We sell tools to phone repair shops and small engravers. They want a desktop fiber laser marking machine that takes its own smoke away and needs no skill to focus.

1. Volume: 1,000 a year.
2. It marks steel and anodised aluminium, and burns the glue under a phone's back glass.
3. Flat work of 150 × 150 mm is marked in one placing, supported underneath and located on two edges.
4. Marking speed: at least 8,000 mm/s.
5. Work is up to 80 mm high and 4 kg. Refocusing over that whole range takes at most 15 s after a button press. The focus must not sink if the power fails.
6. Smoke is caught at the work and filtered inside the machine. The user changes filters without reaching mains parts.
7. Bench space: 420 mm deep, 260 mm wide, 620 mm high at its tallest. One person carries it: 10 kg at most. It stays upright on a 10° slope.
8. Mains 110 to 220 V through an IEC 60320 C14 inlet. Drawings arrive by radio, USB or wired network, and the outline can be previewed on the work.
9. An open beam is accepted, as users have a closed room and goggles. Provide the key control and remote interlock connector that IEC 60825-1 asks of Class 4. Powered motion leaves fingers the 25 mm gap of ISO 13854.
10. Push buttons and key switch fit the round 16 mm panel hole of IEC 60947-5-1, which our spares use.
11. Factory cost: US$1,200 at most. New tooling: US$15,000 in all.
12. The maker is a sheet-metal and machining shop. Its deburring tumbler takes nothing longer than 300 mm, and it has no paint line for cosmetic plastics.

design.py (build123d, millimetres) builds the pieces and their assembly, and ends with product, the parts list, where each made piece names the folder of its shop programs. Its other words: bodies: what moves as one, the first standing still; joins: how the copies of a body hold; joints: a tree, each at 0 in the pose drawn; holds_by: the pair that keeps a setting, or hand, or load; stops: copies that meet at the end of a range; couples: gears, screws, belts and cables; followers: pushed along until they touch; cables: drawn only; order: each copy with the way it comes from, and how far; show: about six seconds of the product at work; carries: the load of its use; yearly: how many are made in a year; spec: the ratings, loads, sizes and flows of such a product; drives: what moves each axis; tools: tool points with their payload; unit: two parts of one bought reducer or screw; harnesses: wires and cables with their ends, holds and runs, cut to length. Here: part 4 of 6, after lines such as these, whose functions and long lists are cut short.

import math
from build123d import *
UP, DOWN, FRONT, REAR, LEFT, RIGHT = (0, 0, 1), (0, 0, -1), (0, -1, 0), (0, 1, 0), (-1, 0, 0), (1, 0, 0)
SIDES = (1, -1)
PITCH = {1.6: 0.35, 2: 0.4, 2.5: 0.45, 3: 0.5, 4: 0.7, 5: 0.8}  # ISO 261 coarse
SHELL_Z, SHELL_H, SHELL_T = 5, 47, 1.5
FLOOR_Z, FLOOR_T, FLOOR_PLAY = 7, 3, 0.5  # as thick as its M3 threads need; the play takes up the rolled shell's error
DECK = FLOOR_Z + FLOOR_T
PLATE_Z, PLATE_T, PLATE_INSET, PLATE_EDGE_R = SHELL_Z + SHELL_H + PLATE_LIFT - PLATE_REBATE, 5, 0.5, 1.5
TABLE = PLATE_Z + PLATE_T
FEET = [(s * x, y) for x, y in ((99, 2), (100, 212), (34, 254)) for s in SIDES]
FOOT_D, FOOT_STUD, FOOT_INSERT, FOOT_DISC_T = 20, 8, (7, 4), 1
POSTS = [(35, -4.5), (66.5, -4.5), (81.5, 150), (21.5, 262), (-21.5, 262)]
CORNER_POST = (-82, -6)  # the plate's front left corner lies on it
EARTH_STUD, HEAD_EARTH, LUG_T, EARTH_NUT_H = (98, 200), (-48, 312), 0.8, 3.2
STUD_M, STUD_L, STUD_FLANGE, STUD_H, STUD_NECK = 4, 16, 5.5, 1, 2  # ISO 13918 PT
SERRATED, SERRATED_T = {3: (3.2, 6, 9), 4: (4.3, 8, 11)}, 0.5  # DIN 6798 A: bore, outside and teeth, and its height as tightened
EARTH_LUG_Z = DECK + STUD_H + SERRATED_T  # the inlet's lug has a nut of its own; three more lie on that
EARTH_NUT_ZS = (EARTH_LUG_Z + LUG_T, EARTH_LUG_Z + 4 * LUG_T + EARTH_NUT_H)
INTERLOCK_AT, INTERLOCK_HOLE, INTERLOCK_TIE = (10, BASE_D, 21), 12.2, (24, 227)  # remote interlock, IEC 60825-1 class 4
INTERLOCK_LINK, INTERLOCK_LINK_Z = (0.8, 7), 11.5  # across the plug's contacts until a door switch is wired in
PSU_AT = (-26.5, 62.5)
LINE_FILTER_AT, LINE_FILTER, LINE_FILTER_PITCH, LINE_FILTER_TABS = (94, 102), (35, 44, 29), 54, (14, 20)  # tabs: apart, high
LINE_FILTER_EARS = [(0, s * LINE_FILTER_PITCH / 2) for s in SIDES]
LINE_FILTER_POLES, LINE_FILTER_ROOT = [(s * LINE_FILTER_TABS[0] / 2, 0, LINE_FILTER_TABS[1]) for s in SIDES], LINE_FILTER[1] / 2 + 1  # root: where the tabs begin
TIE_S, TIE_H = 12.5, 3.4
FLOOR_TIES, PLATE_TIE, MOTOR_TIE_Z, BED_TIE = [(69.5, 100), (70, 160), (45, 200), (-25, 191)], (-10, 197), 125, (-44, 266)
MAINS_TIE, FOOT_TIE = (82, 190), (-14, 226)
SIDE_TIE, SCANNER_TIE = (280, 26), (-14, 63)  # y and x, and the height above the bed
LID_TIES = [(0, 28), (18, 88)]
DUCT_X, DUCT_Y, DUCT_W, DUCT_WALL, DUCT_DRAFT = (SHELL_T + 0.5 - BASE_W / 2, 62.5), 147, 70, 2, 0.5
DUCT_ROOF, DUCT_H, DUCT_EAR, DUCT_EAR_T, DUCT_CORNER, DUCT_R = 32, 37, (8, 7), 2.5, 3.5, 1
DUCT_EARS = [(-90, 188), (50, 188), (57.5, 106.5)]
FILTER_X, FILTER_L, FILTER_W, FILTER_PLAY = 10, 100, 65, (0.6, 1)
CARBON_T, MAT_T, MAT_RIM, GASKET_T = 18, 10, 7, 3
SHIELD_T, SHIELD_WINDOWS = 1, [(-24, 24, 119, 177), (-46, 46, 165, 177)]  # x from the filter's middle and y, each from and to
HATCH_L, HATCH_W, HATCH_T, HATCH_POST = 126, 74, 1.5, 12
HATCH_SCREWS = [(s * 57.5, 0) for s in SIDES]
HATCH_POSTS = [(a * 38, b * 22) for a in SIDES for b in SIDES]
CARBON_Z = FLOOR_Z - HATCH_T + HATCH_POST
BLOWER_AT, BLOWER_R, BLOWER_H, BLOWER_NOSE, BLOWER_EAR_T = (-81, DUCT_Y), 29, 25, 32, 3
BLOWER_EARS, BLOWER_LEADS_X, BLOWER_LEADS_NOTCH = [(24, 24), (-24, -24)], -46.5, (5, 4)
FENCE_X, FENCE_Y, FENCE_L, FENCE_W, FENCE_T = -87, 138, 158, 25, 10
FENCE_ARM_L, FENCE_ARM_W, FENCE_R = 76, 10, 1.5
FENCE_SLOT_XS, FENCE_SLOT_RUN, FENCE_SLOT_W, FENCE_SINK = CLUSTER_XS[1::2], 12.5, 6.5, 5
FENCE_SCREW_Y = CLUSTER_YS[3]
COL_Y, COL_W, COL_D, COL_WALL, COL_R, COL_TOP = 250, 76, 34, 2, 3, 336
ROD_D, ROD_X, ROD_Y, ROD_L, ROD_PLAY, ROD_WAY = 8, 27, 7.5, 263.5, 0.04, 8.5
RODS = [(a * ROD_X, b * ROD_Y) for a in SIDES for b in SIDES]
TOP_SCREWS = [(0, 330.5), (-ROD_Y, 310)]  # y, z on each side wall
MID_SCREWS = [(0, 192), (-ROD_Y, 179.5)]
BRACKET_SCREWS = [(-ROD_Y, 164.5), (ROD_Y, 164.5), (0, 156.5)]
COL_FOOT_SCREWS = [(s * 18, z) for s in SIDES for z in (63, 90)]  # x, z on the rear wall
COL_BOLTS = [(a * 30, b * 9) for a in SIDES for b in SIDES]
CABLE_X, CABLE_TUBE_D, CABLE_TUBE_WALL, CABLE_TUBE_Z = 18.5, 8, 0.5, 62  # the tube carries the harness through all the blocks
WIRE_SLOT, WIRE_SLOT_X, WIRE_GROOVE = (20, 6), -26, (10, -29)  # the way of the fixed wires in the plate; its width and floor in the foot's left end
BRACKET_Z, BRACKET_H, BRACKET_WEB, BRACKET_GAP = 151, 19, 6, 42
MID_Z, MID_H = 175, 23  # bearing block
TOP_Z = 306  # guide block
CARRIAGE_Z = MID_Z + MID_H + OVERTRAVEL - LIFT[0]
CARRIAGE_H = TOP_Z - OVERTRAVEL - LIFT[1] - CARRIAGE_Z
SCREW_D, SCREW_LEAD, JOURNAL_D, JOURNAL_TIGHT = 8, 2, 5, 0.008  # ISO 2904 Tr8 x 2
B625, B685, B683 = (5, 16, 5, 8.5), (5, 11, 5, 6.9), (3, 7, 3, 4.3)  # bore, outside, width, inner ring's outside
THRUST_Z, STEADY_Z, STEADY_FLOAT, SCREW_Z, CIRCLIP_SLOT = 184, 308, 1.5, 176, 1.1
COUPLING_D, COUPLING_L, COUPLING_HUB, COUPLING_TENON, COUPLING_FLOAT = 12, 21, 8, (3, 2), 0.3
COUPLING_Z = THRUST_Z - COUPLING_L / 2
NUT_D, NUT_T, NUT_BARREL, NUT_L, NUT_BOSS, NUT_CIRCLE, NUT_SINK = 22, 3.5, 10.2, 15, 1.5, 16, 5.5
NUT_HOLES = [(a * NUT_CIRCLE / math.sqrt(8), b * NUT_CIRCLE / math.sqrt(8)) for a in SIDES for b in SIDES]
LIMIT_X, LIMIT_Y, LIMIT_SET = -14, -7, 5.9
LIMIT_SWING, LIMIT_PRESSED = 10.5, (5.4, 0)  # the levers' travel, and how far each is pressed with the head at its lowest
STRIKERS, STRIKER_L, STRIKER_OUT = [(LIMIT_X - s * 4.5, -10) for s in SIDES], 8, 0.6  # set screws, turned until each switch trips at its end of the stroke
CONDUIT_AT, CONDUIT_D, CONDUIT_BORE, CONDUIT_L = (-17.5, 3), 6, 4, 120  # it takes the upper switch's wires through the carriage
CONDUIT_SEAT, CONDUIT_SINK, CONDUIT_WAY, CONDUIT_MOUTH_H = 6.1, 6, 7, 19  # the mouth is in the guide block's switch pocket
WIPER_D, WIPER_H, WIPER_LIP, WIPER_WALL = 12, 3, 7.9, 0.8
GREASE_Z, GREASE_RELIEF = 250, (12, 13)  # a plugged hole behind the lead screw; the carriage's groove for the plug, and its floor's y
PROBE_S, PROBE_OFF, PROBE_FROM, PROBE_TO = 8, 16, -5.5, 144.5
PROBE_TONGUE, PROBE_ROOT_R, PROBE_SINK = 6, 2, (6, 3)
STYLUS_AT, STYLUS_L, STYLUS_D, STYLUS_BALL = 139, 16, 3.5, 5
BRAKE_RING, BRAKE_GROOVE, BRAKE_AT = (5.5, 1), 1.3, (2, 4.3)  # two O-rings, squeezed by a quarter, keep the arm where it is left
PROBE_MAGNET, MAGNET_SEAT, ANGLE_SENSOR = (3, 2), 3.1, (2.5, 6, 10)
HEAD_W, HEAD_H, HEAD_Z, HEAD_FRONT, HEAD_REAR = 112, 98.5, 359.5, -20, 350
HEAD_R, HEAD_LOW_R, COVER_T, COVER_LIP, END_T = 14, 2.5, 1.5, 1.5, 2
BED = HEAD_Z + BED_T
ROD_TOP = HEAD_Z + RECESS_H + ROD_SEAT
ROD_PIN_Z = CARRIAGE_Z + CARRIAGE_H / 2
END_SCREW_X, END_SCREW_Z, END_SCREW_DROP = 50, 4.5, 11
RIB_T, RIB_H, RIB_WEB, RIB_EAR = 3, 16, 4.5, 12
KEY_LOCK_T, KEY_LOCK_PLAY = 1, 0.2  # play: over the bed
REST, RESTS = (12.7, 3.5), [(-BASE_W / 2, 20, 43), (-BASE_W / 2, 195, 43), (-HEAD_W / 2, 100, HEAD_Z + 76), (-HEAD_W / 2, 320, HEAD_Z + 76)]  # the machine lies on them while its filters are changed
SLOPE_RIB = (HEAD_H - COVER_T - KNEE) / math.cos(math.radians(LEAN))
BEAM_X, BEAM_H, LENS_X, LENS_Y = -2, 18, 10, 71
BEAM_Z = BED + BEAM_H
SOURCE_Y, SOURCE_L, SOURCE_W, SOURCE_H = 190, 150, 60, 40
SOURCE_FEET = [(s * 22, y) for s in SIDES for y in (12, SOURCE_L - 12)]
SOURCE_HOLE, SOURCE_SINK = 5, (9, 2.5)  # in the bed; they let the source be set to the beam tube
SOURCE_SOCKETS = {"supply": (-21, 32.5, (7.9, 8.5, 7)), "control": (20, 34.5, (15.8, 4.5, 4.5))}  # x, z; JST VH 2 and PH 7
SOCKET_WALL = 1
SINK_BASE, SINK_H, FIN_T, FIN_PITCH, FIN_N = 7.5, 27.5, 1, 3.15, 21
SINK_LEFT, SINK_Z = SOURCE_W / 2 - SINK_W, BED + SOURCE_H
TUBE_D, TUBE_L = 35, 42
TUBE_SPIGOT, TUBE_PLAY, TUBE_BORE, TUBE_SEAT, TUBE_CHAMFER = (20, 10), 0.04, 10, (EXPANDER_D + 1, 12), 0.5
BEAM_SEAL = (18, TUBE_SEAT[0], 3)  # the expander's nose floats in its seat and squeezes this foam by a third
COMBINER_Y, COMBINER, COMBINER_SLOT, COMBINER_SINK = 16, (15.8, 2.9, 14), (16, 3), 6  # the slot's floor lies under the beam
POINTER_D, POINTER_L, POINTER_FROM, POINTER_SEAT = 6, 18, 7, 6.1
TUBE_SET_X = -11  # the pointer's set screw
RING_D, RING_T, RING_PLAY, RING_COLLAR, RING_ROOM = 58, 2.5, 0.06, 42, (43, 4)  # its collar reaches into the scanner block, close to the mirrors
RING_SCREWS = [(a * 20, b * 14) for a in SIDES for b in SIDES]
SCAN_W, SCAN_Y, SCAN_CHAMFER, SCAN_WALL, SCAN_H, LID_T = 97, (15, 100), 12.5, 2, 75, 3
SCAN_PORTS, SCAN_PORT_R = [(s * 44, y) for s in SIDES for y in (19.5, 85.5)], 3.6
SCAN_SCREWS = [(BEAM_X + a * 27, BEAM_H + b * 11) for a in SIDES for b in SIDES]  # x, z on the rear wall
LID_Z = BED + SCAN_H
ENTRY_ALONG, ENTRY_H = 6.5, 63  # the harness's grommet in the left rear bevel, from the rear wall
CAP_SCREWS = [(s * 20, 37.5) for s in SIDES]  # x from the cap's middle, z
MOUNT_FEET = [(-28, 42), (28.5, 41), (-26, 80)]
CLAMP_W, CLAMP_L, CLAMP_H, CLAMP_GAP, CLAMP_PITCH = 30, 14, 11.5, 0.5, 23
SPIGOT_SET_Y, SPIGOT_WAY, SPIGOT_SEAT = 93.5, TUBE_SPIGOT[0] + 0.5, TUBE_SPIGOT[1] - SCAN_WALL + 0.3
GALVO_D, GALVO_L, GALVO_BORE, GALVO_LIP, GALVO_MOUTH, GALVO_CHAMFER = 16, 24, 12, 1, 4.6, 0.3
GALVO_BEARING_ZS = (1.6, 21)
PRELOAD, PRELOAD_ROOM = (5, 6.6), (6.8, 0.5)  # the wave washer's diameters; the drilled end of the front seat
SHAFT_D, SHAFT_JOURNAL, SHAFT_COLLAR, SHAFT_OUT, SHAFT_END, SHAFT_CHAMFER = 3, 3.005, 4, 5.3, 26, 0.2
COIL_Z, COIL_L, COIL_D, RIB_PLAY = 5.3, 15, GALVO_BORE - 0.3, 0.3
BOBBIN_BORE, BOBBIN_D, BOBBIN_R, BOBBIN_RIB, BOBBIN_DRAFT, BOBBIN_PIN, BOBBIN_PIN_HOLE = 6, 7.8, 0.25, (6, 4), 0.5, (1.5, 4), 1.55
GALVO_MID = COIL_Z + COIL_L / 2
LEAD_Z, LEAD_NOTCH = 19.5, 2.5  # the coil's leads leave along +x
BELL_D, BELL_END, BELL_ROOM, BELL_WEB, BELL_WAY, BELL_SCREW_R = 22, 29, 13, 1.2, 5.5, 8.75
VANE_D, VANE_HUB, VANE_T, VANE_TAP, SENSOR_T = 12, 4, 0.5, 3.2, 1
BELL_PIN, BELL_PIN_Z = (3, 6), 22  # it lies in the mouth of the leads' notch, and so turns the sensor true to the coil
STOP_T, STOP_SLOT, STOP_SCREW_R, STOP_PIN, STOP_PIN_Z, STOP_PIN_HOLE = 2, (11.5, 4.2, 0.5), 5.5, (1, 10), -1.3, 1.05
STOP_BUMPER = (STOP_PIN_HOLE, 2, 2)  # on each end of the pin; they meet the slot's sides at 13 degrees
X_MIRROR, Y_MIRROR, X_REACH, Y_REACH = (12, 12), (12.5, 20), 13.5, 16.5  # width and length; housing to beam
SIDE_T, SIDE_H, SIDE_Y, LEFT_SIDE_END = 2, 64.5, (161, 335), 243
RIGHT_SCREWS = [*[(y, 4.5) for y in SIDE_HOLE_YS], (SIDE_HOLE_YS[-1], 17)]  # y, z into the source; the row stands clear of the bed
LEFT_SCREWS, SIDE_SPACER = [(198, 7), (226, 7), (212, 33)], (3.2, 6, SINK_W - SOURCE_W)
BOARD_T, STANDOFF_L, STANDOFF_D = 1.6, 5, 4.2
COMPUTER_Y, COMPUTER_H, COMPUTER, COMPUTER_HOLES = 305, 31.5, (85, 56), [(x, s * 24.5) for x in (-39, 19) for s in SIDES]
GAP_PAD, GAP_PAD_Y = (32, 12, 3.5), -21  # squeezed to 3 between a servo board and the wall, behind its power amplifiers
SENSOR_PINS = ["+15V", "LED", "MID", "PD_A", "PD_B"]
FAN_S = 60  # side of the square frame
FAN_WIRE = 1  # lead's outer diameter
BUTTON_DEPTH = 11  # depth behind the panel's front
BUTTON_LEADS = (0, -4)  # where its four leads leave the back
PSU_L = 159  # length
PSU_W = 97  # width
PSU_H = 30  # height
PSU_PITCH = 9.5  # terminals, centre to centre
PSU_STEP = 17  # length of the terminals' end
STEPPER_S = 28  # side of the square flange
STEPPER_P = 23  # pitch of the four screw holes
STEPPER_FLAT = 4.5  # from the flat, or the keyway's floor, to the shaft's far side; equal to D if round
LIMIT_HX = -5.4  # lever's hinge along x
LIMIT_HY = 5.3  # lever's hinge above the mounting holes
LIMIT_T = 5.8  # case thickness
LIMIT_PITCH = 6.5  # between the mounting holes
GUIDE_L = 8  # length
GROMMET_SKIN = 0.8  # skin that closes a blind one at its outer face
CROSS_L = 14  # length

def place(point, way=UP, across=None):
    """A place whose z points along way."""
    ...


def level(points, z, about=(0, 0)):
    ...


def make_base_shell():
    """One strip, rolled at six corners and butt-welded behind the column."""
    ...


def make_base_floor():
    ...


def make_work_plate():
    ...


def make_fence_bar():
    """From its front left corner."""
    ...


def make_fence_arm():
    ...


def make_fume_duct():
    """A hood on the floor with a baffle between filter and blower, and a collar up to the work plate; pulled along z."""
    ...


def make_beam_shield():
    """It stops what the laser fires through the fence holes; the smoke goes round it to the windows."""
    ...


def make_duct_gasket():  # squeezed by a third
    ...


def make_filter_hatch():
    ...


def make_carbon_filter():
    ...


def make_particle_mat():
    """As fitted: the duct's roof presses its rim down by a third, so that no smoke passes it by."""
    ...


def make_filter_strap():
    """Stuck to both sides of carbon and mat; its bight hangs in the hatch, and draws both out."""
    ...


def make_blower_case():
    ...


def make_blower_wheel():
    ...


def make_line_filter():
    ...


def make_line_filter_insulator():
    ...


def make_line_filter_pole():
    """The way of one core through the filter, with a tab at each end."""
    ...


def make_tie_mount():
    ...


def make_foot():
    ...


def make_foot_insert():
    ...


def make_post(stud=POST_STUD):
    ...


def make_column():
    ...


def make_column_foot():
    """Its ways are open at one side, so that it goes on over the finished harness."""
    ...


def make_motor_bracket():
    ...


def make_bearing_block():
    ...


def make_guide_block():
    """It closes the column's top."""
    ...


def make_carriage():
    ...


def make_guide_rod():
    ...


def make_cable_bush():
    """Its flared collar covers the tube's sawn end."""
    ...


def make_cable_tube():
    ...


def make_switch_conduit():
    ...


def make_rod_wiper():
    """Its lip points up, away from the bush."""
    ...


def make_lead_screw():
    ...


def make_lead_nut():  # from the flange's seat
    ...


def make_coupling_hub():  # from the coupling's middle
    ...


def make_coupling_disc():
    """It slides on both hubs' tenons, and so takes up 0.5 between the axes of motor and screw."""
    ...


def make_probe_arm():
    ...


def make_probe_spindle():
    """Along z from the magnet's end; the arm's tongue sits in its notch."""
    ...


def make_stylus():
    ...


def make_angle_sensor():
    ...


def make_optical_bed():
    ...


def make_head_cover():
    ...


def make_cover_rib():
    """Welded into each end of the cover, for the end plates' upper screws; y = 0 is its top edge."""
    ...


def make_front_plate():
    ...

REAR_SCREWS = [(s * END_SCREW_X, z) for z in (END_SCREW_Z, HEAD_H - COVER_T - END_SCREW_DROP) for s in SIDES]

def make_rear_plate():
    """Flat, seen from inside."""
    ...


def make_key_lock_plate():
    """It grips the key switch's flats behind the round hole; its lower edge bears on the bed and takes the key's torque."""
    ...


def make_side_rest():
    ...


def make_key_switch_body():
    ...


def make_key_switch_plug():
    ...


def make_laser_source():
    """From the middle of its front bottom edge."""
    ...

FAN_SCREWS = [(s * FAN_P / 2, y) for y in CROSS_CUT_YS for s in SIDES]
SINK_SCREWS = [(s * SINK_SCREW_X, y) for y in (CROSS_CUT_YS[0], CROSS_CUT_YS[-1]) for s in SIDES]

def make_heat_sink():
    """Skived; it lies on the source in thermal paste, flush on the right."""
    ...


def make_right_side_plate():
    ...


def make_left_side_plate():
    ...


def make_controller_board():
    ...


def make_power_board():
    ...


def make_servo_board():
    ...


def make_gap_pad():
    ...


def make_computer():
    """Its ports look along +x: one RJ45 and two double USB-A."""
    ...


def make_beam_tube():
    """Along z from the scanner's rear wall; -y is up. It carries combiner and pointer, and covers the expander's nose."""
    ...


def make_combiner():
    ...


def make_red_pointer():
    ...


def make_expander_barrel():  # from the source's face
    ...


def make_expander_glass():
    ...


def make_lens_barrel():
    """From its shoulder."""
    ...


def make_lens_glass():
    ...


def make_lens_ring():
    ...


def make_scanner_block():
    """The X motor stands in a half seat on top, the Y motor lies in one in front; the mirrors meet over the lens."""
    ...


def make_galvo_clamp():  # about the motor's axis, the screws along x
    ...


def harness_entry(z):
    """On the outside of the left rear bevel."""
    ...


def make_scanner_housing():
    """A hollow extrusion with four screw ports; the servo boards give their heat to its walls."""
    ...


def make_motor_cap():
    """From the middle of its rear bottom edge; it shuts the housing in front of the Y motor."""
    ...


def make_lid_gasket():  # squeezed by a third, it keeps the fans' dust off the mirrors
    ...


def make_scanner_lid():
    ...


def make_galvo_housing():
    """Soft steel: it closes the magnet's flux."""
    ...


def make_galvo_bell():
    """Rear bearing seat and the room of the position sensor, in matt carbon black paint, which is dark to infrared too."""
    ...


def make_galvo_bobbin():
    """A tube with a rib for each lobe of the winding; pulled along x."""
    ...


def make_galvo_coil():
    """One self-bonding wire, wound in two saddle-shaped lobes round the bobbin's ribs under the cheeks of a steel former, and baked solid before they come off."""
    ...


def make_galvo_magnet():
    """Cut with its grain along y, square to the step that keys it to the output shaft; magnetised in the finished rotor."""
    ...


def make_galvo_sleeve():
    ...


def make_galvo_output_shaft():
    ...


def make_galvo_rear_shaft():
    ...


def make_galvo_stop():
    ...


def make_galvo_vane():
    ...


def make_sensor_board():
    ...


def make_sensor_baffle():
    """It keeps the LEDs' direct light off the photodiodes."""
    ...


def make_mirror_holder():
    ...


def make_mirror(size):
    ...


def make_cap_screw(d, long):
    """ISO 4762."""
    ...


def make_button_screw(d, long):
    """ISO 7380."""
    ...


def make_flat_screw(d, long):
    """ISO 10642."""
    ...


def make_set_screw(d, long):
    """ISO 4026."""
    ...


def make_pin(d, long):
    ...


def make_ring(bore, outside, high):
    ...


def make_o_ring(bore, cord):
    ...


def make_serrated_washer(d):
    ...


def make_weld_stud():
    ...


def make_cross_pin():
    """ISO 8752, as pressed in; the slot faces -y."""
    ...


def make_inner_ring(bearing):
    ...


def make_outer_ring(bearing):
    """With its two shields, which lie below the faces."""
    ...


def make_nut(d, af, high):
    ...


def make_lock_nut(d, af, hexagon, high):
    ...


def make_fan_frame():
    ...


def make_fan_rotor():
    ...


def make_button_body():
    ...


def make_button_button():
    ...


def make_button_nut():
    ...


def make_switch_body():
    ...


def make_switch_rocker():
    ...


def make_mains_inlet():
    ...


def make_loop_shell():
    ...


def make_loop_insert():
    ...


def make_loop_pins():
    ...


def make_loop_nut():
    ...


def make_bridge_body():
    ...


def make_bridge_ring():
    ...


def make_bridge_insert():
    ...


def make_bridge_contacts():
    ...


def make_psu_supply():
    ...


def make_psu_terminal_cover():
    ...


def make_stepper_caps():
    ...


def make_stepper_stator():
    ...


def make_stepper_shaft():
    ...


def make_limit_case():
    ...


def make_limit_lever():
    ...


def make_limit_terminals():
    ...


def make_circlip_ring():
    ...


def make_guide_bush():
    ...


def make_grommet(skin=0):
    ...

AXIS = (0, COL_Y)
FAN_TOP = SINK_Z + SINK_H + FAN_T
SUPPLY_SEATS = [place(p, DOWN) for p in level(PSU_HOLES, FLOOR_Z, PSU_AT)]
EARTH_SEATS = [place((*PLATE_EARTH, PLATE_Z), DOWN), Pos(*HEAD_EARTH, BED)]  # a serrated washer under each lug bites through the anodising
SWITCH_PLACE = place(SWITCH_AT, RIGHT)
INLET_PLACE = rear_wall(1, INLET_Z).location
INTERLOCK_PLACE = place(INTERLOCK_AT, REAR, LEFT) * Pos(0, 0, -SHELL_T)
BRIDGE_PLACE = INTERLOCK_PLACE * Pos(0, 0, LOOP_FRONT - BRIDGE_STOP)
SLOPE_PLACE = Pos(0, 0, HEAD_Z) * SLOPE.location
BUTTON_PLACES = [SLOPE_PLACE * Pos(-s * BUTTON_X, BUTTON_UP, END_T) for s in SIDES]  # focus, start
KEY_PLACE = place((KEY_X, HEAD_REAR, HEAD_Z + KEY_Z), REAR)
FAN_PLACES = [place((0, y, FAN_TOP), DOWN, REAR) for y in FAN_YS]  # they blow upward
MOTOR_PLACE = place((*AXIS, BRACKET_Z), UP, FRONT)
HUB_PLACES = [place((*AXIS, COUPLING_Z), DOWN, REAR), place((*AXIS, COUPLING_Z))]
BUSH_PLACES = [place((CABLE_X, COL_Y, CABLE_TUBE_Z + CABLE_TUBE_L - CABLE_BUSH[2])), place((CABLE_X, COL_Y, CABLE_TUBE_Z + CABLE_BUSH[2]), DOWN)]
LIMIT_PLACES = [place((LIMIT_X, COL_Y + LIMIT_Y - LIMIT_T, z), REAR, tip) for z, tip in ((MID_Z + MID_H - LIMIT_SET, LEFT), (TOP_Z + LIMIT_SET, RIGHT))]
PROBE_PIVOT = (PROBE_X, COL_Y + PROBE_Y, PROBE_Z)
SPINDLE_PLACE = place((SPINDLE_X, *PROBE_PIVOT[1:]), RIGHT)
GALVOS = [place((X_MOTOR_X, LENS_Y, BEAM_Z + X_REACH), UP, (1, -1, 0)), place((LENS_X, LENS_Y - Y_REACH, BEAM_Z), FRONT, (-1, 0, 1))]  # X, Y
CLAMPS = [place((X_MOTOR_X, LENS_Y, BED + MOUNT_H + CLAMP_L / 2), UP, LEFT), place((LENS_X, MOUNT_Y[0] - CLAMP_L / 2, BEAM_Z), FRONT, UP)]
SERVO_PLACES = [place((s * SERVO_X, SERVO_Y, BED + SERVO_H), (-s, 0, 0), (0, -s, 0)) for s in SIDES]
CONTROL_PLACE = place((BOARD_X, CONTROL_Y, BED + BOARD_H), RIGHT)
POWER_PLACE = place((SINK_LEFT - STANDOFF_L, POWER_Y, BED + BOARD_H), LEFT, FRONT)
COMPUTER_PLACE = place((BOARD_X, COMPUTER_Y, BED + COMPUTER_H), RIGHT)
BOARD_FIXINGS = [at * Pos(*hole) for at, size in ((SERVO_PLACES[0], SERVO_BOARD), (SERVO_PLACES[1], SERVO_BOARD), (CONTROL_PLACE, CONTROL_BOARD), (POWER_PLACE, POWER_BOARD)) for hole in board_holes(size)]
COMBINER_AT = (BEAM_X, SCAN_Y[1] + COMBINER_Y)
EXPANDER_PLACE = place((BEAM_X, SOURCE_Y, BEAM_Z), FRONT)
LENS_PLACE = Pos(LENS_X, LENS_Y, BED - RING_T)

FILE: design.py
TIE_PLACES = [
    *[Pos(*p, DECK) for p in FLOOR_TIES], place((*PLATE_TIE, PLATE_Z), DOWN), place((-STEPPER_S / 2, COL_Y, MOTOR_TIE_Z), LEFT), Pos(*BED_TIE, BED),
    place((-SOURCE_W / 2, SIDE_TIE[0], BED + SIDE_TIE[1]), LEFT), place((SCANNER_TIE[0], SCAN_Y[1] - SCAN_WALL, BED + SCANNER_TIE[1]), FRONT),
    *[Pos(*p, LID_Z + LID_T) for p in LID_TIES], Pos(*INTERLOCK_TIE, DECK), Pos(*MAINS_TIE, DECK), place((*FOOT_TIE, PLATE_Z), DOWN),
]


def copies(piece, places):
    return [at * piece for at in places]


def facing(points, way):
    return [place(p, way) for p in points]


def on_column_sides(spots, half=COL_W / 2):
    return [place((s * half, COL_Y + y, z), (s, 0, 0)) for s in SIDES for y, z in spots]


def in_galvos(*places):
    return [galvo * at for galvo in GALVOS for at in places]


if __name__ == "__main__":
    assembly = Compound(children=[
        Pos(0, 0, FLOOR_Z) * make_base_floor(),  # Base floor-1
        Pos(0, 0, SHELL_Z) * make_base_shell(),  # Base shell-1
        *copies(make_foot(), facing(level(FEET, 0), UP)),  # Foot
        *copies(make_foot_insert(), facing(level(FEET, 0), UP)),  # Foot insert
        *copies(make_pin(4, FOOT_STUD), facing(level(FEET, DECK), DOWN)),  # Foot stud
        Pos(*EARTH_STUD, DECK) * make_weld_stud(),  # Earth stud-1
        Pos(*EARTH_STUD, DECK + STUD_H) * make_serrated_washer(4),  # Earth washer-1
        Pos(*EARTH_STUD, EARTH_NUT_ZS[0]) * make_nut(4, 7, EARTH_NUT_H),  # Earth nut-1
        Pos(*EARTH_STUD, EARTH_NUT_ZS[1]) * make_lock_nut(4, 7, EARTH_NUT_H, 5),  # Earth lock nut-1
        INLET_PLACE * make_mains_inlet(),  # Mains inlet-1
        SWITCH_PLACE * make_switch_body(),  # Main switch-1
        SWITCH_PLACE * make_switch_rocker(),  # Main switch rocker-1
        INTERLOCK_PLACE * make_loop_shell(),  # Interlock socket-1
        INTERLOCK_PLACE * make_loop_insert(),  # Interlock socket insert-1
        INTERLOCK_PLACE * make_loop_pins(),  # Interlock socket pins-1
        INTERLOCK_PLACE * Pos(0, 0, SHELL_T - 2) * make_loop_nut(),  # Interlock socket nut-1
        BRIDGE_PLACE * make_bridge_body(),  # Interlock plug-1
        BRIDGE_PLACE * make_bridge_ring(),  # Interlock plug ring-1
        BRIDGE_PLACE * make_bridge_insert(),  # Interlock plug insert-1
        BRIDGE_PLACE * make_bridge_contacts(),  # Interlock plug contacts-1
        BRIDGE_PLACE * place((-INTERLOCK_LINK[1] / 2, 0, INTERLOCK_LINK_Z), RIGHT) * make_pin(*INTERLOCK_LINK),  # Interlock link-1
        Pos(*PSU_AT, DECK) * make_psu_supply(),  # Power supply-1
        Pos(*PSU_AT, DECK) * make_psu_terminal_cover(),  # Terminal cover-1
        *copies(make_serrated_washer(3), SUPPLY_SEATS + EARTH_SEATS),  # Lock washer
        *copies(make_button_screw(3, 5), [at * Pos(0, 0, SERRATED_T) for at in SUPPLY_SEATS]),  # Supply screw
        Pos(*LINE_FILTER_AT, DECK) * make_line_filter(),  # Line filter-1
        Pos(*LINE_FILTER_AT, DECK) * make_line_filter_insulator(),  # Line filter insulator-1
        *copies(make_line_filter_pole(), [Pos(*LINE_FILTER_AT, DECK) * Pos(*pole) for pole in LINE_FILTER_POLES]),  # Line filter pole
        *copies(make_button_screw(3, 4), facing(level(LINE_FILTER_EARS, DECK + 1, LINE_FILTER_AT), UP)),  # Line filter screw
        Pos(*BLOWER_AT, DECK) * make_blower_case(),  # Blower case-1
        Pos(*BLOWER_AT, DECK) * make_blower_wheel(),  # Blower wheel-1
        *copies(make_button_screw(3, 6), facing(level(BLOWER_EARS, DECK + BLOWER_EAR_T, BLOWER_AT), UP)),  # Blower screw
        Pos(0, DUCT_Y, DECK) * make_fume_duct(),  # Fume duct-1
        *copies(make_button_screw(3, 6), facing(level(DUCT_EARS, DECK + DUCT_EAR_T), UP)),  # Duct screw
        Pos(FILTER_X, DUCT_Y, DECK + DUCT_H) * make_beam_shield(),  # Beam shield-1
        Pos(FILTER_X, DUCT_Y, DECK + DUCT_H + SHIELD_T) * make_duct_gasket(),  # Duct gasket-1
        Pos(FILTER_X, DUCT_Y, CARBON_Z + CARBON_T) * make_particle_mat(),  # Particle mat-1
        Pos(FILTER_X, DUCT_Y, CARBON_Z) * make_carbon_filter(),  # Carbon filter-1
        Pos(FILTER_X, DUCT_Y, CARBON_Z) * make_filter_strap(),  # Filter strap-1
        Pos(FILTER_X, DUCT_Y, FLOOR_Z - HATCH_T) * make_filter_hatch(),  # Filter hatch-1
        *copies(make_ring(3, STANDOFF_D, HATCH_POST), facing(level(HATCH_POSTS, FLOOR_Z - HATCH_T, (FILTER_X, DUCT_Y)), UP)),  # Filter post
        *copies(make_button_screw(3, 5), facing(level(HATCH_SCREWS, FLOOR_Z - HATCH_T, (FILTER_X, DUCT_Y)), DOWN)),  # Hatch screw
        Pos(0, 0, PLATE_Z) * make_work_plate(),  # Work plate-1
        *copies(make_post(), facing(level(POSTS, DECK), UP)),  # Base post
        Pos(*CORNER_POST, DECK) * make_post(stud=0),  # Corner post-1
        *copies(make_button_screw(3, 8), facing(level(POSTS + [CORNER_POST], FLOOR_Z), DOWN)),  # Post screw
        *copies(make_button_screw(3, 6), [at * Pos(0, 0, SERRATED_T + LUG_T) for at in EARTH_SEATS]),  # Earth screw

        *copies(make_tie_mount(), TIE_PLACES),  # Tie mount
        Pos(FENCE_X, FENCE_Y, TABLE) * make_fence_bar(),  # Fence bar-1
        Pos(FENCE_X, FENCE_Y, TABLE) * make_fence_arm(),  # Fence arm-1
        place((FENCE_X + FENCE_ARM_W / 2, FENCE_Y + FENCE_W, TABLE + FENCE_T / 2), REAR) * make_button_screw(3, 30),  # Fence arm screw-1
        *copies(make_cap_screw(3, 10), facing([(x, FENCE_SCREW_Y, TABLE + FENCE_T - FENCE_SINK) for x in FENCE_SLOT_XS], UP)),  # Fence screw

        Pos(*AXIS, TABLE) * make_column(),  # Column-1
        Pos(*AXIS, TABLE) * make_column_foot(),  # Column foot-1
        *copies(make_button_screw(5, 16), facing(level(COL_BOLTS, PLATE_Z, AXIS), DOWN)),  # Column bolt
        *copies(make_button_screw(4, 10), facing([(x, COL_Y + COL_D / 2, z) for x, z in COL_FOOT_SCREWS], REAR)),  # Column foot screw
        Pos(*AXIS, BRACKET_Z) * make_motor_bracket(),  # Motor bracket-1
        Pos(*AXIS, MID_Z) * make_bearing_block(),  # Bearing block-1
        Pos(*AXIS, TOP_Z) * make_guide_block(),  # Guide block-1
        *copies(make_button_screw(3, 6), on_column_sides(TOP_SCREWS + MID_SCREWS)),  # Block screw
        *copies(make_button_screw(4, 6), on_column_sides(BRACKET_SCREWS)),  # Bracket screw
        *copies(make_guide_bush(), facing(level(RODS, MID_Z + MID_H - GUIDE_L, AXIS) + level(RODS, COL_TOP - WIPER_H - GUIDE_L, AXIS), UP)),  # Guide bush
        *copies(make_rod_wiper(), facing(level(RODS, COL_TOP - WIPER_H, AXIS), UP)),  # Rod wiper
        place((0, COL_Y + COL_D / 2, GREASE_Z), REAR) * make_grommet(GROMMET_SKIN),  # Grease plug-1
        Pos(*AXIS) * Pos(*CONDUIT_AT, MID_Z + MID_H - CONDUIT_SINK) * make_switch_conduit(),  # Switch conduit-1
        MOTOR_PLACE * make_stepper_caps(),  # Lift motor caps-1
        MOTOR_PLACE * make_stepper_stator(),  # Lift motor stator-1
        MOTOR_PLACE * Rot(0, 0, -90) * make_stepper_shaft(),  # Lift motor shaft-1
        *copies(make_cap_screw(2.5, 8), facing(level([(a * STEPPER_P / 2, b * STEPPER_P / 2) for a in SIDES for b in SIDES], BRACKET_Z + BRACKET_WEB, AXIS), UP)),  # Motor screw
        *copies(make_coupling_hub(), HUB_PLACES),  # Coupling hub
        HUB_PLACES[1] * make_coupling_disc(),  # Coupling disc-1
        *copies(make_set_screw(3, 3), facing([(0, COL_Y + JOURNAL_D / 2 - STEPPER_FLAT - 3, COUPLING_Z - s * (COUPLING_L - COUPLING_HUB) / 2) for s in SIDES], FRONT)),  # Coupling screw
        Pos(*AXIS, SCREW_Z) * make_lead_screw(),  # Lead screw-1
        Pos(*AXIS, CARRIAGE_Z + NUT_SINK) * make_lead_nut(),  # Lead nut-1
        Pos(*AXIS, THRUST_Z) * make_inner_ring(B625),  # Thrust bearing inner-1
        Pos(*AXIS, THRUST_Z) * make_outer_ring(B625),  # Thrust bearing outer-1
        Pos(*AXIS, THRUST_Z + B625[2]) * make_circlip_ring(),  # Circlip-1
        Pos(*AXIS, STEADY_Z) * make_inner_ring(B685),  # Top bearing inner-1
        Pos(*AXIS, STEADY_Z) * make_outer_ring(B685),  # Top bearing outer-1
        Pos(*AXIS, CARRIAGE_Z) * make_carriage(),  # Carriage-1
        *copies(make_button_screw(3, 10), facing(level(NUT_HOLES, CARRIAGE_Z + NUT_SINK - NUT_T, AXIS), DOWN)),  # Nut screw
        *copies(make_guide_rod(), facing(level(RODS, ROD_TOP, AXIS), UP)),  # Guide rod
        *copies(make_cross_pin(), [place((a * ROD_X, COL_Y + b * (CROSS_L + 0.2), ROD_PIN_Z), (0, b, 0)) for b in SIDES for a in SIDES]),  # Rod pin
        *copies(make_set_screw(3, STRIKER_L), [place((x, COL_Y + y, ROD_PIN_Z + s * (STRIKER_L - STRIKER_OUT - CARRIAGE_H / 2)), (0, 0, s)) for s, (x, y) in zip(SIDES, STRIKERS)]),  # Striker
        Pos(CABLE_X, COL_Y, CABLE_TUBE_Z) * make_cable_tube(),  # Cable tube-1
        *copies(make_cable_bush(), BUSH_PLACES),  # Cable bush
        *copies(make_flat_screw(4, 12), facing(level(RODS, BED, AXIS), UP)),  # Rod screw
        *copies(make_limit_case(), LIMIT_PLACES),  # Limit switch
        *copies(make_limit_lever(), [at * Pos(LIMIT_HX, LIMIT_HY) * Rot(0, 0, -pressed) * Pos(-LIMIT_HX, -LIMIT_HY) for at, pressed in zip(LIMIT_PLACES, LIMIT_PRESSED)]),  # Limit switch lever
        *copies(make_limit_terminals(), LIMIT_PLACES),  # Limit switch terminals
        *copies(make_cap_screw(1.6, 10), facing([(LIMIT_X + s * LIMIT_PITCH / 2, COL_Y + LIMIT_Y - LIMIT_T, at.position.Z) for at in LIMIT_PLACES for s in SIDES], FRONT)),  # Limit screw
        Pos(*PROBE_PIVOT) * make_probe_arm(),  # Probe arm-1
        Pos(*PROBE_PIVOT) * place((0, -PROBE_OFF - PROBE_S, STYLUS_AT), FRONT) * make_stylus(),  # Stylus-1
        Pos(*PROBE_PIVOT) * place((0, PROBE_SINK[1] - PROBE_OFF - PROBE_S, 0), FRONT) * make_cap_screw(3, 25),  # Probe screw-1
        SPINDLE_PLACE * make_probe_spindle(),  # Probe spindle-1
        SPINDLE_PLACE * make_pin(*PROBE_MAGNET),  # Probe magnet-1
        *copies(make_o_ring(*BRAKE_RING), [SPINDLE_PLACE * Pos(0, 0, z) for z in BRAKE_AT]),  # Friction ring
        Pos(WIRE_GROOVE[1], *PROBE_PIVOT[1:]) * make_angle_sensor(),  # Probe sensor-1

        Pos(0, 0, HEAD_Z) * make_optical_bed(),  # Optical bed-1
        Pos(0, 0, HEAD_Z) * make_head_cover(),  # Head cover-1
        *copies(make_cover_rib(), [SLOPE_PLACE * Pos(0, SLOPE_RIB, -RIB_T), place((0, HEAD_REAR - END_T, HEAD_Z + HEAD_H - COVER_T), FRONT)]),  # Cover rib
        Pos(0, 0, HEAD_Z) * make_front_plate(),  # Front plate-1
        place((0, HEAD_REAR, HEAD_Z), FRONT) * make_rear_plate(),  # Rear plate-1
        *copies(make_button_screw(3, 6), facing([(s * END_SCREW_X, HEAD_FRONT, HEAD_Z + END_SCREW_Z) for s in SIDES], FRONT) + [SLOPE_PLACE * Pos(s * END_SCREW_X, SLOPE_RIB - END_SCREW_DROP, END_T) for s in SIDES]),  # Front screw
        *copies(make_button_screw(3, 6), facing([(x, HEAD_REAR, HEAD_Z + z) for x, z in REAR_SCREWS], REAR)),  # Rear screw
        *copies(make_button_body(), BUTTON_PLACES),  # Push button
        *copies(make_button_button(), BUTTON_PLACES),  # Push button cap
        *copies(make_button_nut(), BUTTON_PLACES),  # Push button nut
        KEY_PLACE * make_key_switch_body(),  # Key switch-1
        KEY_PLACE * make_key_switch_plug(),  # Key switch plug-1
        KEY_PLACE * Pos(0, 0, -END_T - KEY_LOCK_T) * make_key_lock_plate(),  # Key lock plate-1
        KEY_PLACE * Pos(0, 0, -KEY_LOCK_T) * make_button_nut(),  # Key switch nut-1
        *copies(make_side_rest(), facing(RESTS, LEFT)),  # Side rest
        Pos(0, SOURCE_Y, BED) * make_laser_source(),  # Laser source-1
        *copies(make_button_screw(4, 12), facing(level(SOURCE_FEET, HEAD_Z + SOURCE_SINK[1], (0, SOURCE_Y)), DOWN)),  # Source screw
        Pos(0, SOURCE_Y, SINK_Z) * make_heat_sink(),  # Heat sink-1
        *copies(make_cap_screw(3, 12), facing(level(SINK_SCREWS, SINK_Z + SINK_BASE, (0, SOURCE_Y)), UP)),  # Sink screw
        *copies(make_fan_frame(), FAN_PLACES),  # Fan frame
        *copies(make_fan_rotor(), FAN_PLACES),  # Fan rotor
        *copies(make_button_screw(3, 35), facing(level(FAN_SCREWS, FAN_TOP, (0, SOURCE_Y)), UP)),  # Fan screw
        place((SOURCE_W / 2, 0, BED), RIGHT) * make_right_side_plate(),  # Right side plate-1
        *copies(make_button_screw(3, 6), facing([(SOURCE_W / 2 + SIDE_T, y, BED + z) for y, z in RIGHT_SCREWS], RIGHT)),  # Side plate screw
        place((SINK_LEFT - SIDE_T, 0, BED), RIGHT) * make_left_side_plate(),  # Left side plate-1
        *copies(make_ring(*SIDE_SPACER), facing([(-SOURCE_W / 2, y, BED + z) for y, z in LEFT_SCREWS], LEFT)),  # Side spacer
        *copies(make_button_screw(3, 10), facing([(SINK_LEFT - SIDE_T, y, BED + z) for y, z in LEFT_SCREWS], LEFT)),  # Spacer screw
        COMPUTER_PLACE * make_computer(),  # Computer-1
        *copies(make_ring(2.5, STANDOFF_D, STANDOFF_L), [COMPUTER_PLACE * Pos(*hole, -STANDOFF_L) for hole in COMPUTER_HOLES]),  # Computer standoff
        *copies(make_button_screw(2.5, 5), [COMPUTER_PLACE * Pos(*hole, BOARD_T) for hole in COMPUTER_HOLES]),  # Computer screw
        CONTROL_PLACE * make_controller_board(),  # Controller board-1
        POWER_PLACE * make_power_board(),  # Power board-1
        *copies(make_servo_board(), SERVO_PLACES),  # Servo board
        *copies(make_gap_pad(), [at * Pos(0, GAP_PAD_Y, SCAN_WALL - STANDOFF_L) for at in SERVO_PLACES]),  # Gap pad
        *copies(make_ring(3, STANDOFF_D, STANDOFF_L), [at * Pos(0, 0, -STANDOFF_L) for at in BOARD_FIXINGS]),  # Board standoff
        *copies(make_button_screw(3, 5), [at * Pos(0, 0, BOARD_T) for at in BOARD_FIXINGS]),  # Board screw
        EXPANDER_PLACE * make_expander_barrel(),  # Beam expander-1
        EXPANDER_PLACE * make_expander_glass(),  # Beam expander glass-1
        place((BEAM_X, SCAN_Y[1], BEAM_Z), REAR) * make_beam_tube(),  # Beam tube-1
        place((BEAM_X, SCAN_Y[1] + TUBE_L - TUBE_SEAT[1], BEAM_Z), REAR) * make_ring(*BEAM_SEAL),  # Beam seal-1
        place((*COMBINER_AT, BEAM_Z - COMBINER_SINK), UP, (1, -1, 0)) * make_combiner(),  # Beam combiner-1
        place((BEAM_X - POINTER_FROM, COMBINER_AT[1], BEAM_Z), LEFT) * make_red_pointer(),  # Red pointer-1
        *copies(make_set_screw(3, 5), facing([(BEAM_X + TUBE_SET_X, COMBINER_AT[1], BEAM_Z + POINTER_D / 2 + 5), (BEAM_X, SPIGOT_SET_Y, BEAM_Z + (TUBE_SPIGOT[0] - TUBE_PLAY) / 2 + 5)], UP)),  # Optics screw
        LENS_PLACE * make_lens_ring(),  # Lens ring-1
        *copies(make_flat_screw(3, 8), facing(level(RING_SCREWS, BED - RING_T, (LENS_X, LENS_Y)), DOWN)),  # Lens ring screw
        LENS_PLACE * make_lens_barrel(),  # Field lens-1
        LENS_PLACE * make_lens_glass(),  # Field lens glass-1

        Pos(0, 0, BED) * make_scanner_block(),  # Scanner block-1
        *copies(make_flat_screw(4, 16), facing(level(MOUNT_FEET, HEAD_Z), DOWN)),  # Scanner screw
        *copies(make_galvo_clamp(), CLAMPS),  # Galvo clamp
        *copies(make_cap_screw(3, 16), [at * place((CLAMP_H, s * CLAMP_PITCH / 2, 0), RIGHT) for at in CLAMPS for s in SIDES]),  # Clamp screw
        Pos(0, 0, BED) * make_scanner_housing(),  # Scanner housing-1
        *copies(make_button_screw(3, 8), facing([(x, SCAN_Y[1], BED + z) for x, z in SCAN_SCREWS], REAR)),  # Housing screw
        harness_entry(BED + ENTRY_H) * make_grommet(),  # Scanner grommet-1
        Pos(LENS_X, SCAN_Y[0], BED) * make_motor_cap(),  # Motor cap-1
        *copies(make_button_screw(3, 8), facing([(LENS_X + x, SCAN_Y[0] + SCAN_WALL, BED + z) for x, z in CAP_SCREWS], REAR)),  # Motor cap screw
        Pos(0, 0, BED + SCAN_H) * make_lid_gasket(),  # Lid gasket-1
        Pos(0, 0, LID_Z) * make_scanner_lid(),  # Scanner lid-1
        *copies(make_flat_screw(2.5, 8), facing(level(SCAN_PORTS, LID_Z + LID_T), UP)),  # Lid screw
        *copies(make_galvo_housing(), GALVOS),  # Galvo housing
        *copies(make_galvo_bell(), GALVOS),  # Galvo bell
        *copies(make_pin(*BELL_PIN), in_galvos(Pos(BELL_SCREW_R, 0, BELL_PIN_Z))),  # Bell pin
        *copies(make_galvo_bobbin(), GALVOS),  # Galvo bobbin
        *copies(make_galvo_coil(), GALVOS),  # Galvo coil
        *copies(make_pin(*BOBBIN_PIN), in_galvos(*[place((s * (GALVO_D / 2 - BOBBIN_PIN[1]), 0, GALVO_MID), (s, 0, 0)) for s in SIDES])),  # Bobbin pin
        *copies(make_galvo_magnet(), GALVOS),  # Galvo magnet
        *copies(make_galvo_sleeve(), GALVOS),  # Galvo sleeve
        *copies(make_galvo_output_shaft(), GALVOS),  # Galvo output shaft
        *copies(make_galvo_rear_shaft(), GALVOS),  # Galvo rear shaft
        *copies(make_inner_ring(B683), in_galvos(*[Pos(0, 0, z) for z in GALVO_BEARING_ZS])),  # Galvo bearing inner
        *copies(make_outer_ring(B683), in_galvos(*[Pos(0, 0, z) for z in GALVO_BEARING_ZS])),  # Galvo bearing outer
        *copies(make_ring(*PRELOAD, GALVO_BEARING_ZS[0] - GALVO_LIP), in_galvos(Pos(0, 0, GALVO_LIP))),  # Preload washer
        *copies(make_pin(*STOP_PIN), in_galvos(place((-STOP_PIN[1] / 2, 0, STOP_PIN_Z), RIGHT))),  # Stop pin
        *copies(make_ring(*STOP_BUMPER), in_galvos(*[place((s * STOP_PIN[1] / 2, 0, STOP_PIN_Z), (-s, 0, 0)) for s in SIDES])),  # Stop bumper
        *copies(make_galvo_stop(), GALVOS),  # Galvo stop
        *copies(make_cap_screw(1.6, 4), in_galvos(*facing([(0, s * STOP_SCREW_R, -STOP_T) for s in SIDES], DOWN))),  # Stop screw
        *copies(make_galvo_vane(), in_galvos(Pos(0, 0, SHAFT_END))),  # Galvo vane
        *copies(make_cap_screw(1.6, 3), in_galvos(Pos(0, 0, SHAFT_END + VANE_T))),  # Vane screw
        *copies(make_sensor_board(), in_galvos(place((0, 0, BELL_END + SENSOR_T), DOWN))),  # Sensor board
        *copies(make_sensor_baffle(), in_galvos(place((0, 0, BELL_END), DOWN))),  # Sensor baffle
        *copies(make_cap_screw(1.6, 4), in_galvos(*[Pos(0, s * BELL_SCREW_R, BELL_END + SENSOR_T) for s in SIDES])),  # Sensor screw
        *copies(make_mirror_holder(), GALVOS),  # Mirror holder
        GALVOS[0] * make_mirror(X_MIRROR),  # X mirror-1
        GALVOS[1] * make_mirror(Y_MIRROR),  # Y mirror-1
    ])


def run(name, first, last=None):
    """Copies first to last, or 1 to first."""
    return [f"{name}-{k}" for k in (range(first, last + 1) if last else range(1, first + 1))]


def numbered(k, *names):
    return [f"{name}-{k}" for name in names]


def put(names, way=None, travel=None):
    return {"put": [names] if isinstance(names, str) else names, **({"from": list(way), "travel": travel} if way else {})}


def group(name, *steps):
    return {"group": name, "steps": list(steps)}


def spot(at, point=(0, 0, 0)):
    return list((at * Pos(*point)).position)


def heading(at, way=UP):
    return list((at * Pos(*way)).position - at.position)


def thread(male, d, start, way, long, pitch=None):
    return {"male": male, "d": d, "pitch": pitch or PITCH[d], "from": list(start), "to": [a + b * long for a, b in zip(start, way)]}


def made(material, finish, *names, **more):
    return {name: {"folder": name.lower().replace(" ", "_"), "material": material, "finish": finish, **more} for name in names}


def standard(size, *names, **more):
    return {name: {"bought": size, **more} for name in names}


def unit(sold_as, name, material, finish, grams, **more):
    return {name: {"bought": sold_as, "material": material, "finish": finish, "grams": grams, **more}}


def pair(name, k):
    """The two copies in galvanometer k."""
    return run(name, 2 * k - 1, 2 * k)


def galvo_rotor(k):
    return numbered(k, "Galvo magnet", "Galvo sleeve", "Galvo output shaft", "Galvo rear shaft", "Stop pin", "Galvo vane", "Vane screw", "Mirror holder") + pair("Galvo bearing inner", k) + pair("Stop bumper", k) + [MIRRORS[k - 1]]


def galvo_stator(k):
    twice = ("Bobbin pin", "Galvo bearing outer", "Stop screw", "Sensor screw")
    return numbered(k, "Galvo housing", "Galvo bell", "Bell pin", "Galvo bobbin", "Galvo coil", "Galvo stop", "Preload washer", "Sensor board", "Sensor baffle") + [c for name in twice for c in pair(name, k)]


def galvo_joins(k):
    housing, bell, bobbin, sleeve, magnet, output, rear, holder, pin, clamp = numbered(k, "Galvo housing", "Galvo bell", "Galvo bobbin", "Galvo sleeve", "Galvo magnet", "Galvo output shaft", "Galvo rear shaft", "Mirror holder", "Stop pin", "Galvo clamp")
    inner, outer = pair("Galvo bearing inner", k), pair("Galvo bearing outer", k)
    return [
        *[[c, sleeve, "glue"] for c in (magnet, output, rear)], [holder, output, "glue"], [MIRRORS[k - 1], holder, "glue"], [pin, output, "glue"],
        *[[c, pin, "glue"] for c in pair("Stop bumper", k)],
        [inner[0], output, "press"], [inner[1], rear, "press"], [bell, housing, "glue"], [f"Bell pin-{k}", bell, "press"],
        [outer[1], bell, "press"],  # a push fit in H7, kept on its shoulder by the preload
        *[[f"Galvo coil-{k}", held, "glue"] for held in (bobbin, housing)],  # potted in epoxy
        *[[c, housing, "glue"] for c in pair("Bobbin pin", k)], [*numbered(k, "Sensor baffle", "Sensor board"), "glue"], [clamp, housing, "clamp"],
    ]


def galvo_steps(k):
    at = GALVOS[k - 1]
    back, fore, sides = heading(at), heading(at, DOWN), [heading(at, RIGHT), heading(at, LEFT)]
    bearings = [numbered(n, "Galvo bearing inner", "Galvo bearing outer") for n in (2 * k - 1, 2 * k)]
    return [
        group(f"rotor {k}", put(f"Galvo sleeve-{k}"), put(f"Galvo magnet-{k}", back, 20), put(f"Galvo output shaft-{k}", fore, 10), put(f"Galvo rear shaft-{k}", back, 10)),
        group(f"stator {k}", put(f"Galvo bobbin-{k}"), {**put(f"Galvo coil-{k}"), "in_place": "wound"}),
        group(f"bell {k}", put(f"Galvo bell-{k}"), put(bearings[1], fore, 8), put(f"Bell pin-{k}", back, 10)),
        group(f"sensor {k}", put(f"Sensor board-{k}"), put(f"Sensor baffle-{k}", fore, 5)),
        group(
            f"galvanometer {k}", put(f"Galvo housing-{k}"), put(f"Preload washer-{k}", back, 30), put(bearings[0], back, 30), put(f"@stator {k}", back, 30),
            *[put(c, way, 8) for c, way in zip(pair("Bobbin pin", k), sides)], put(f"@rotor {k}", back, 35), put(f"@bell {k}", back, 12),
            put(f"Stop pin-{k}", sides[0], 15), *[put(c, way, 6) for c, way in zip(pair("Stop bumper", k), sides)], put(f"Galvo stop-{k}", fore, 10), put(pair("Stop screw", k), fore, 10),
            put(f"Galvo vane-{k}", back, 8), put(f"Vane screw-{k}", back, 10), put(f"@sensor {k}", back, 8), put(pair("Sensor screw", k), back, 8),
            put(f"Mirror holder-{k}", fore, 8), put(MIRRORS[k - 1], fore, 8),
        ),
    ]


# Wiring. A run names its ends and holds with the free length between them, and the points through which the fitter leads it.


def end(on, by, at, out, **more):
    return {"on": on, "by": by, "at": list(at), "out": list(out), **more}


def terminals(on, by, at, out, pins, **more):
    """Single ends at pins, given about the place at."""
    pins = {name: spot(at, pin) for name, pin in pins.items()}
    return end(on, by, [sum(v) / len(pins) for v in zip(*pins.values())], heading(at, out), pins=pins, **more)


def lug(on, size, at, turn, way=UP, **more):
    return end(on, f"ring M{size}", at, (math.cos(math.radians(turn)), math.sin(math.radians(turn)), 0), row=way, **more)


def socket(board, ref, **more):
    return {"board": board, "ref": ref, **more}


def tie(k, along, bundle, **more):
    return {"tie": f"Tie mount-{k}", "at": spot(TIE_PLACES[k - 1], (0, 0, TIE_H + bundle / 2)), "along": along, **more}


def fork(at, along, **more):
    return {"at": at, "along": along, **more}


def pin_to_pin(nets, first, second, size, amps=0.01, start=1):
    return [[net, f"{first}.{k + start}", f"{second}.{k + 1}", f"{size} {COLOURS.get(net, SIGNAL_COLOURS[k % len(SIGNAL_COLOURS)])}", amps.get(net, 0.01) if isinstance(amps, dict) else amps] for k, net in enumerate(nets)]


def sleeved(*runs):
    """Mains runs have a second insulation, and their receptacles are fully insulated."""
    return [{"via": via, "cover": "sleeve"} for via in runs]


def supply_terminals(**ways):
    """The supply's screws, counted from the front."""
    x, y = PSU_L / 2 - PSU_STEP / 2, 3 - PSU_W / 2 + PSU_PITCH / 2
    return terminals("Power supply-1", "fork M3", Pos(*PSU_AT, DECK), RIGHT, {name: (x, y + k * PSU_PITCH, PSU_H - 13) for name, k in ways.items()}, row=UP)


def filter_tabs(side):
    return terminals("Line filter insulator-1", "spade 6.3", Pos(*LINE_FILTER_AT, DECK) * Pos(0, side * LINE_FILTER_ROOT), (0, side, 0), dict(zip("LN", LINE_FILTER_POLES)))


def stud_lug(k, turn):
    """Lug 0 lies under the first nut."""
    return lug("Earth stud-1", 4, (*EARTH_STUD, EARTH_LUG_Z + k * LUG_T + EARTH_NUT_H * bool(k)), turn)


def source_plug(name, by):
    x, z, plug = SOURCE_SOCKETS[name]
    return end("Laser source-1", by, (x, SOURCE_Y - plug[2] - SOCKET_WALL, BED + z), FRONT, row=RIGHT)


def button_leads(k):
    at = BUTTON_PLACES[k - 1]
    return end(f"Push button-{k}", "lead", spot(at, (*BUTTON_LEADS, -BUTTON_DEPTH)), heading(at, DOWN), row=heading(at, RIGHT), pitch=1)


def fan_harness(k, name, ref, *way):
    return {
        "name": name, "after": "Power board-1", "ends": {"fan": end(f"Fan frame-{k}", "lead", spot(FAN_PLACES[k - 1], (0, -FAN_S / 2 - FAN_WIRE, FAN_WIRE / 2)), LEFT, row=REAR, pitch=FAN_WIRE), "board": socket("Power board-1", ref, keyed="by length")},
        "runs": [["fan", *way, "board"]], "wires": pin_to_pin(["FAN", "GND"], "board", "fan", "AWG28", 0.07),
    }

def galvo_harness(k, axis, coil_way, sensor_way):
    at, board = GALVOS[k - 1], f"Servo board-{k}"
    return [
        {"name": f"{axis} coil", "after": "Housing screw-4", "ends": {"coil": end(f"Galvo coil-{k}", "solder", spot(at, (COIL_D / 2, 0, LEAD_Z)), heading(at, RIGHT), row=heading(at, REAR), pitch=1), "board": socket(board, "J3")},
         "runs": [{"via": ["coil", *coil_way, "board"], "cover": "twisted"}], "wires": pin_to_pin(["COIL_P", "COIL_N"], "board", "coil", "AWG26 PTFE", 0.5)},
        {"name": f"{axis} sensor", "after": "Housing screw-4", "ends": {"sensor": socket(f"Sensor board-{k}", "J1"), "board": socket(board, "J2")},
         "runs": [{"via": ["sensor", *sensor_way, "board"], "cover": "twisted"}], "wires": pin_to_pin(["SENSOR_15V>+15V", *SENSOR_PINS[1:]], "board", "sensor", "AWG28 PTFE", 0.02)},
    ]


COLOURS = {"GND": "black", "FAN": "red", "+5V": "orange", "PROBE_5V": "orange", "LAMP_5V": "orange"}
SIGNAL_COLOURS = ["white", "yellow", "blue", "green", "grey", "violet", "brown"]
LIVE, NEUTRAL, EARTH = (f"0.75 mm2 {colour}" for colour in ("brown", "blue", "green-yellow"))
MAINS_AMPS, HEAD_AMPS, CONDUIT = 1.8, 4.2, (CONDUIT_AT[0], COL_Y + CONDUIT_AT[1])
INLINE, PROBE_INLINE, GROOVE_X = (-2, 208, 16), (-6, 212, 44), WIRE_GROOVE[1] - 3
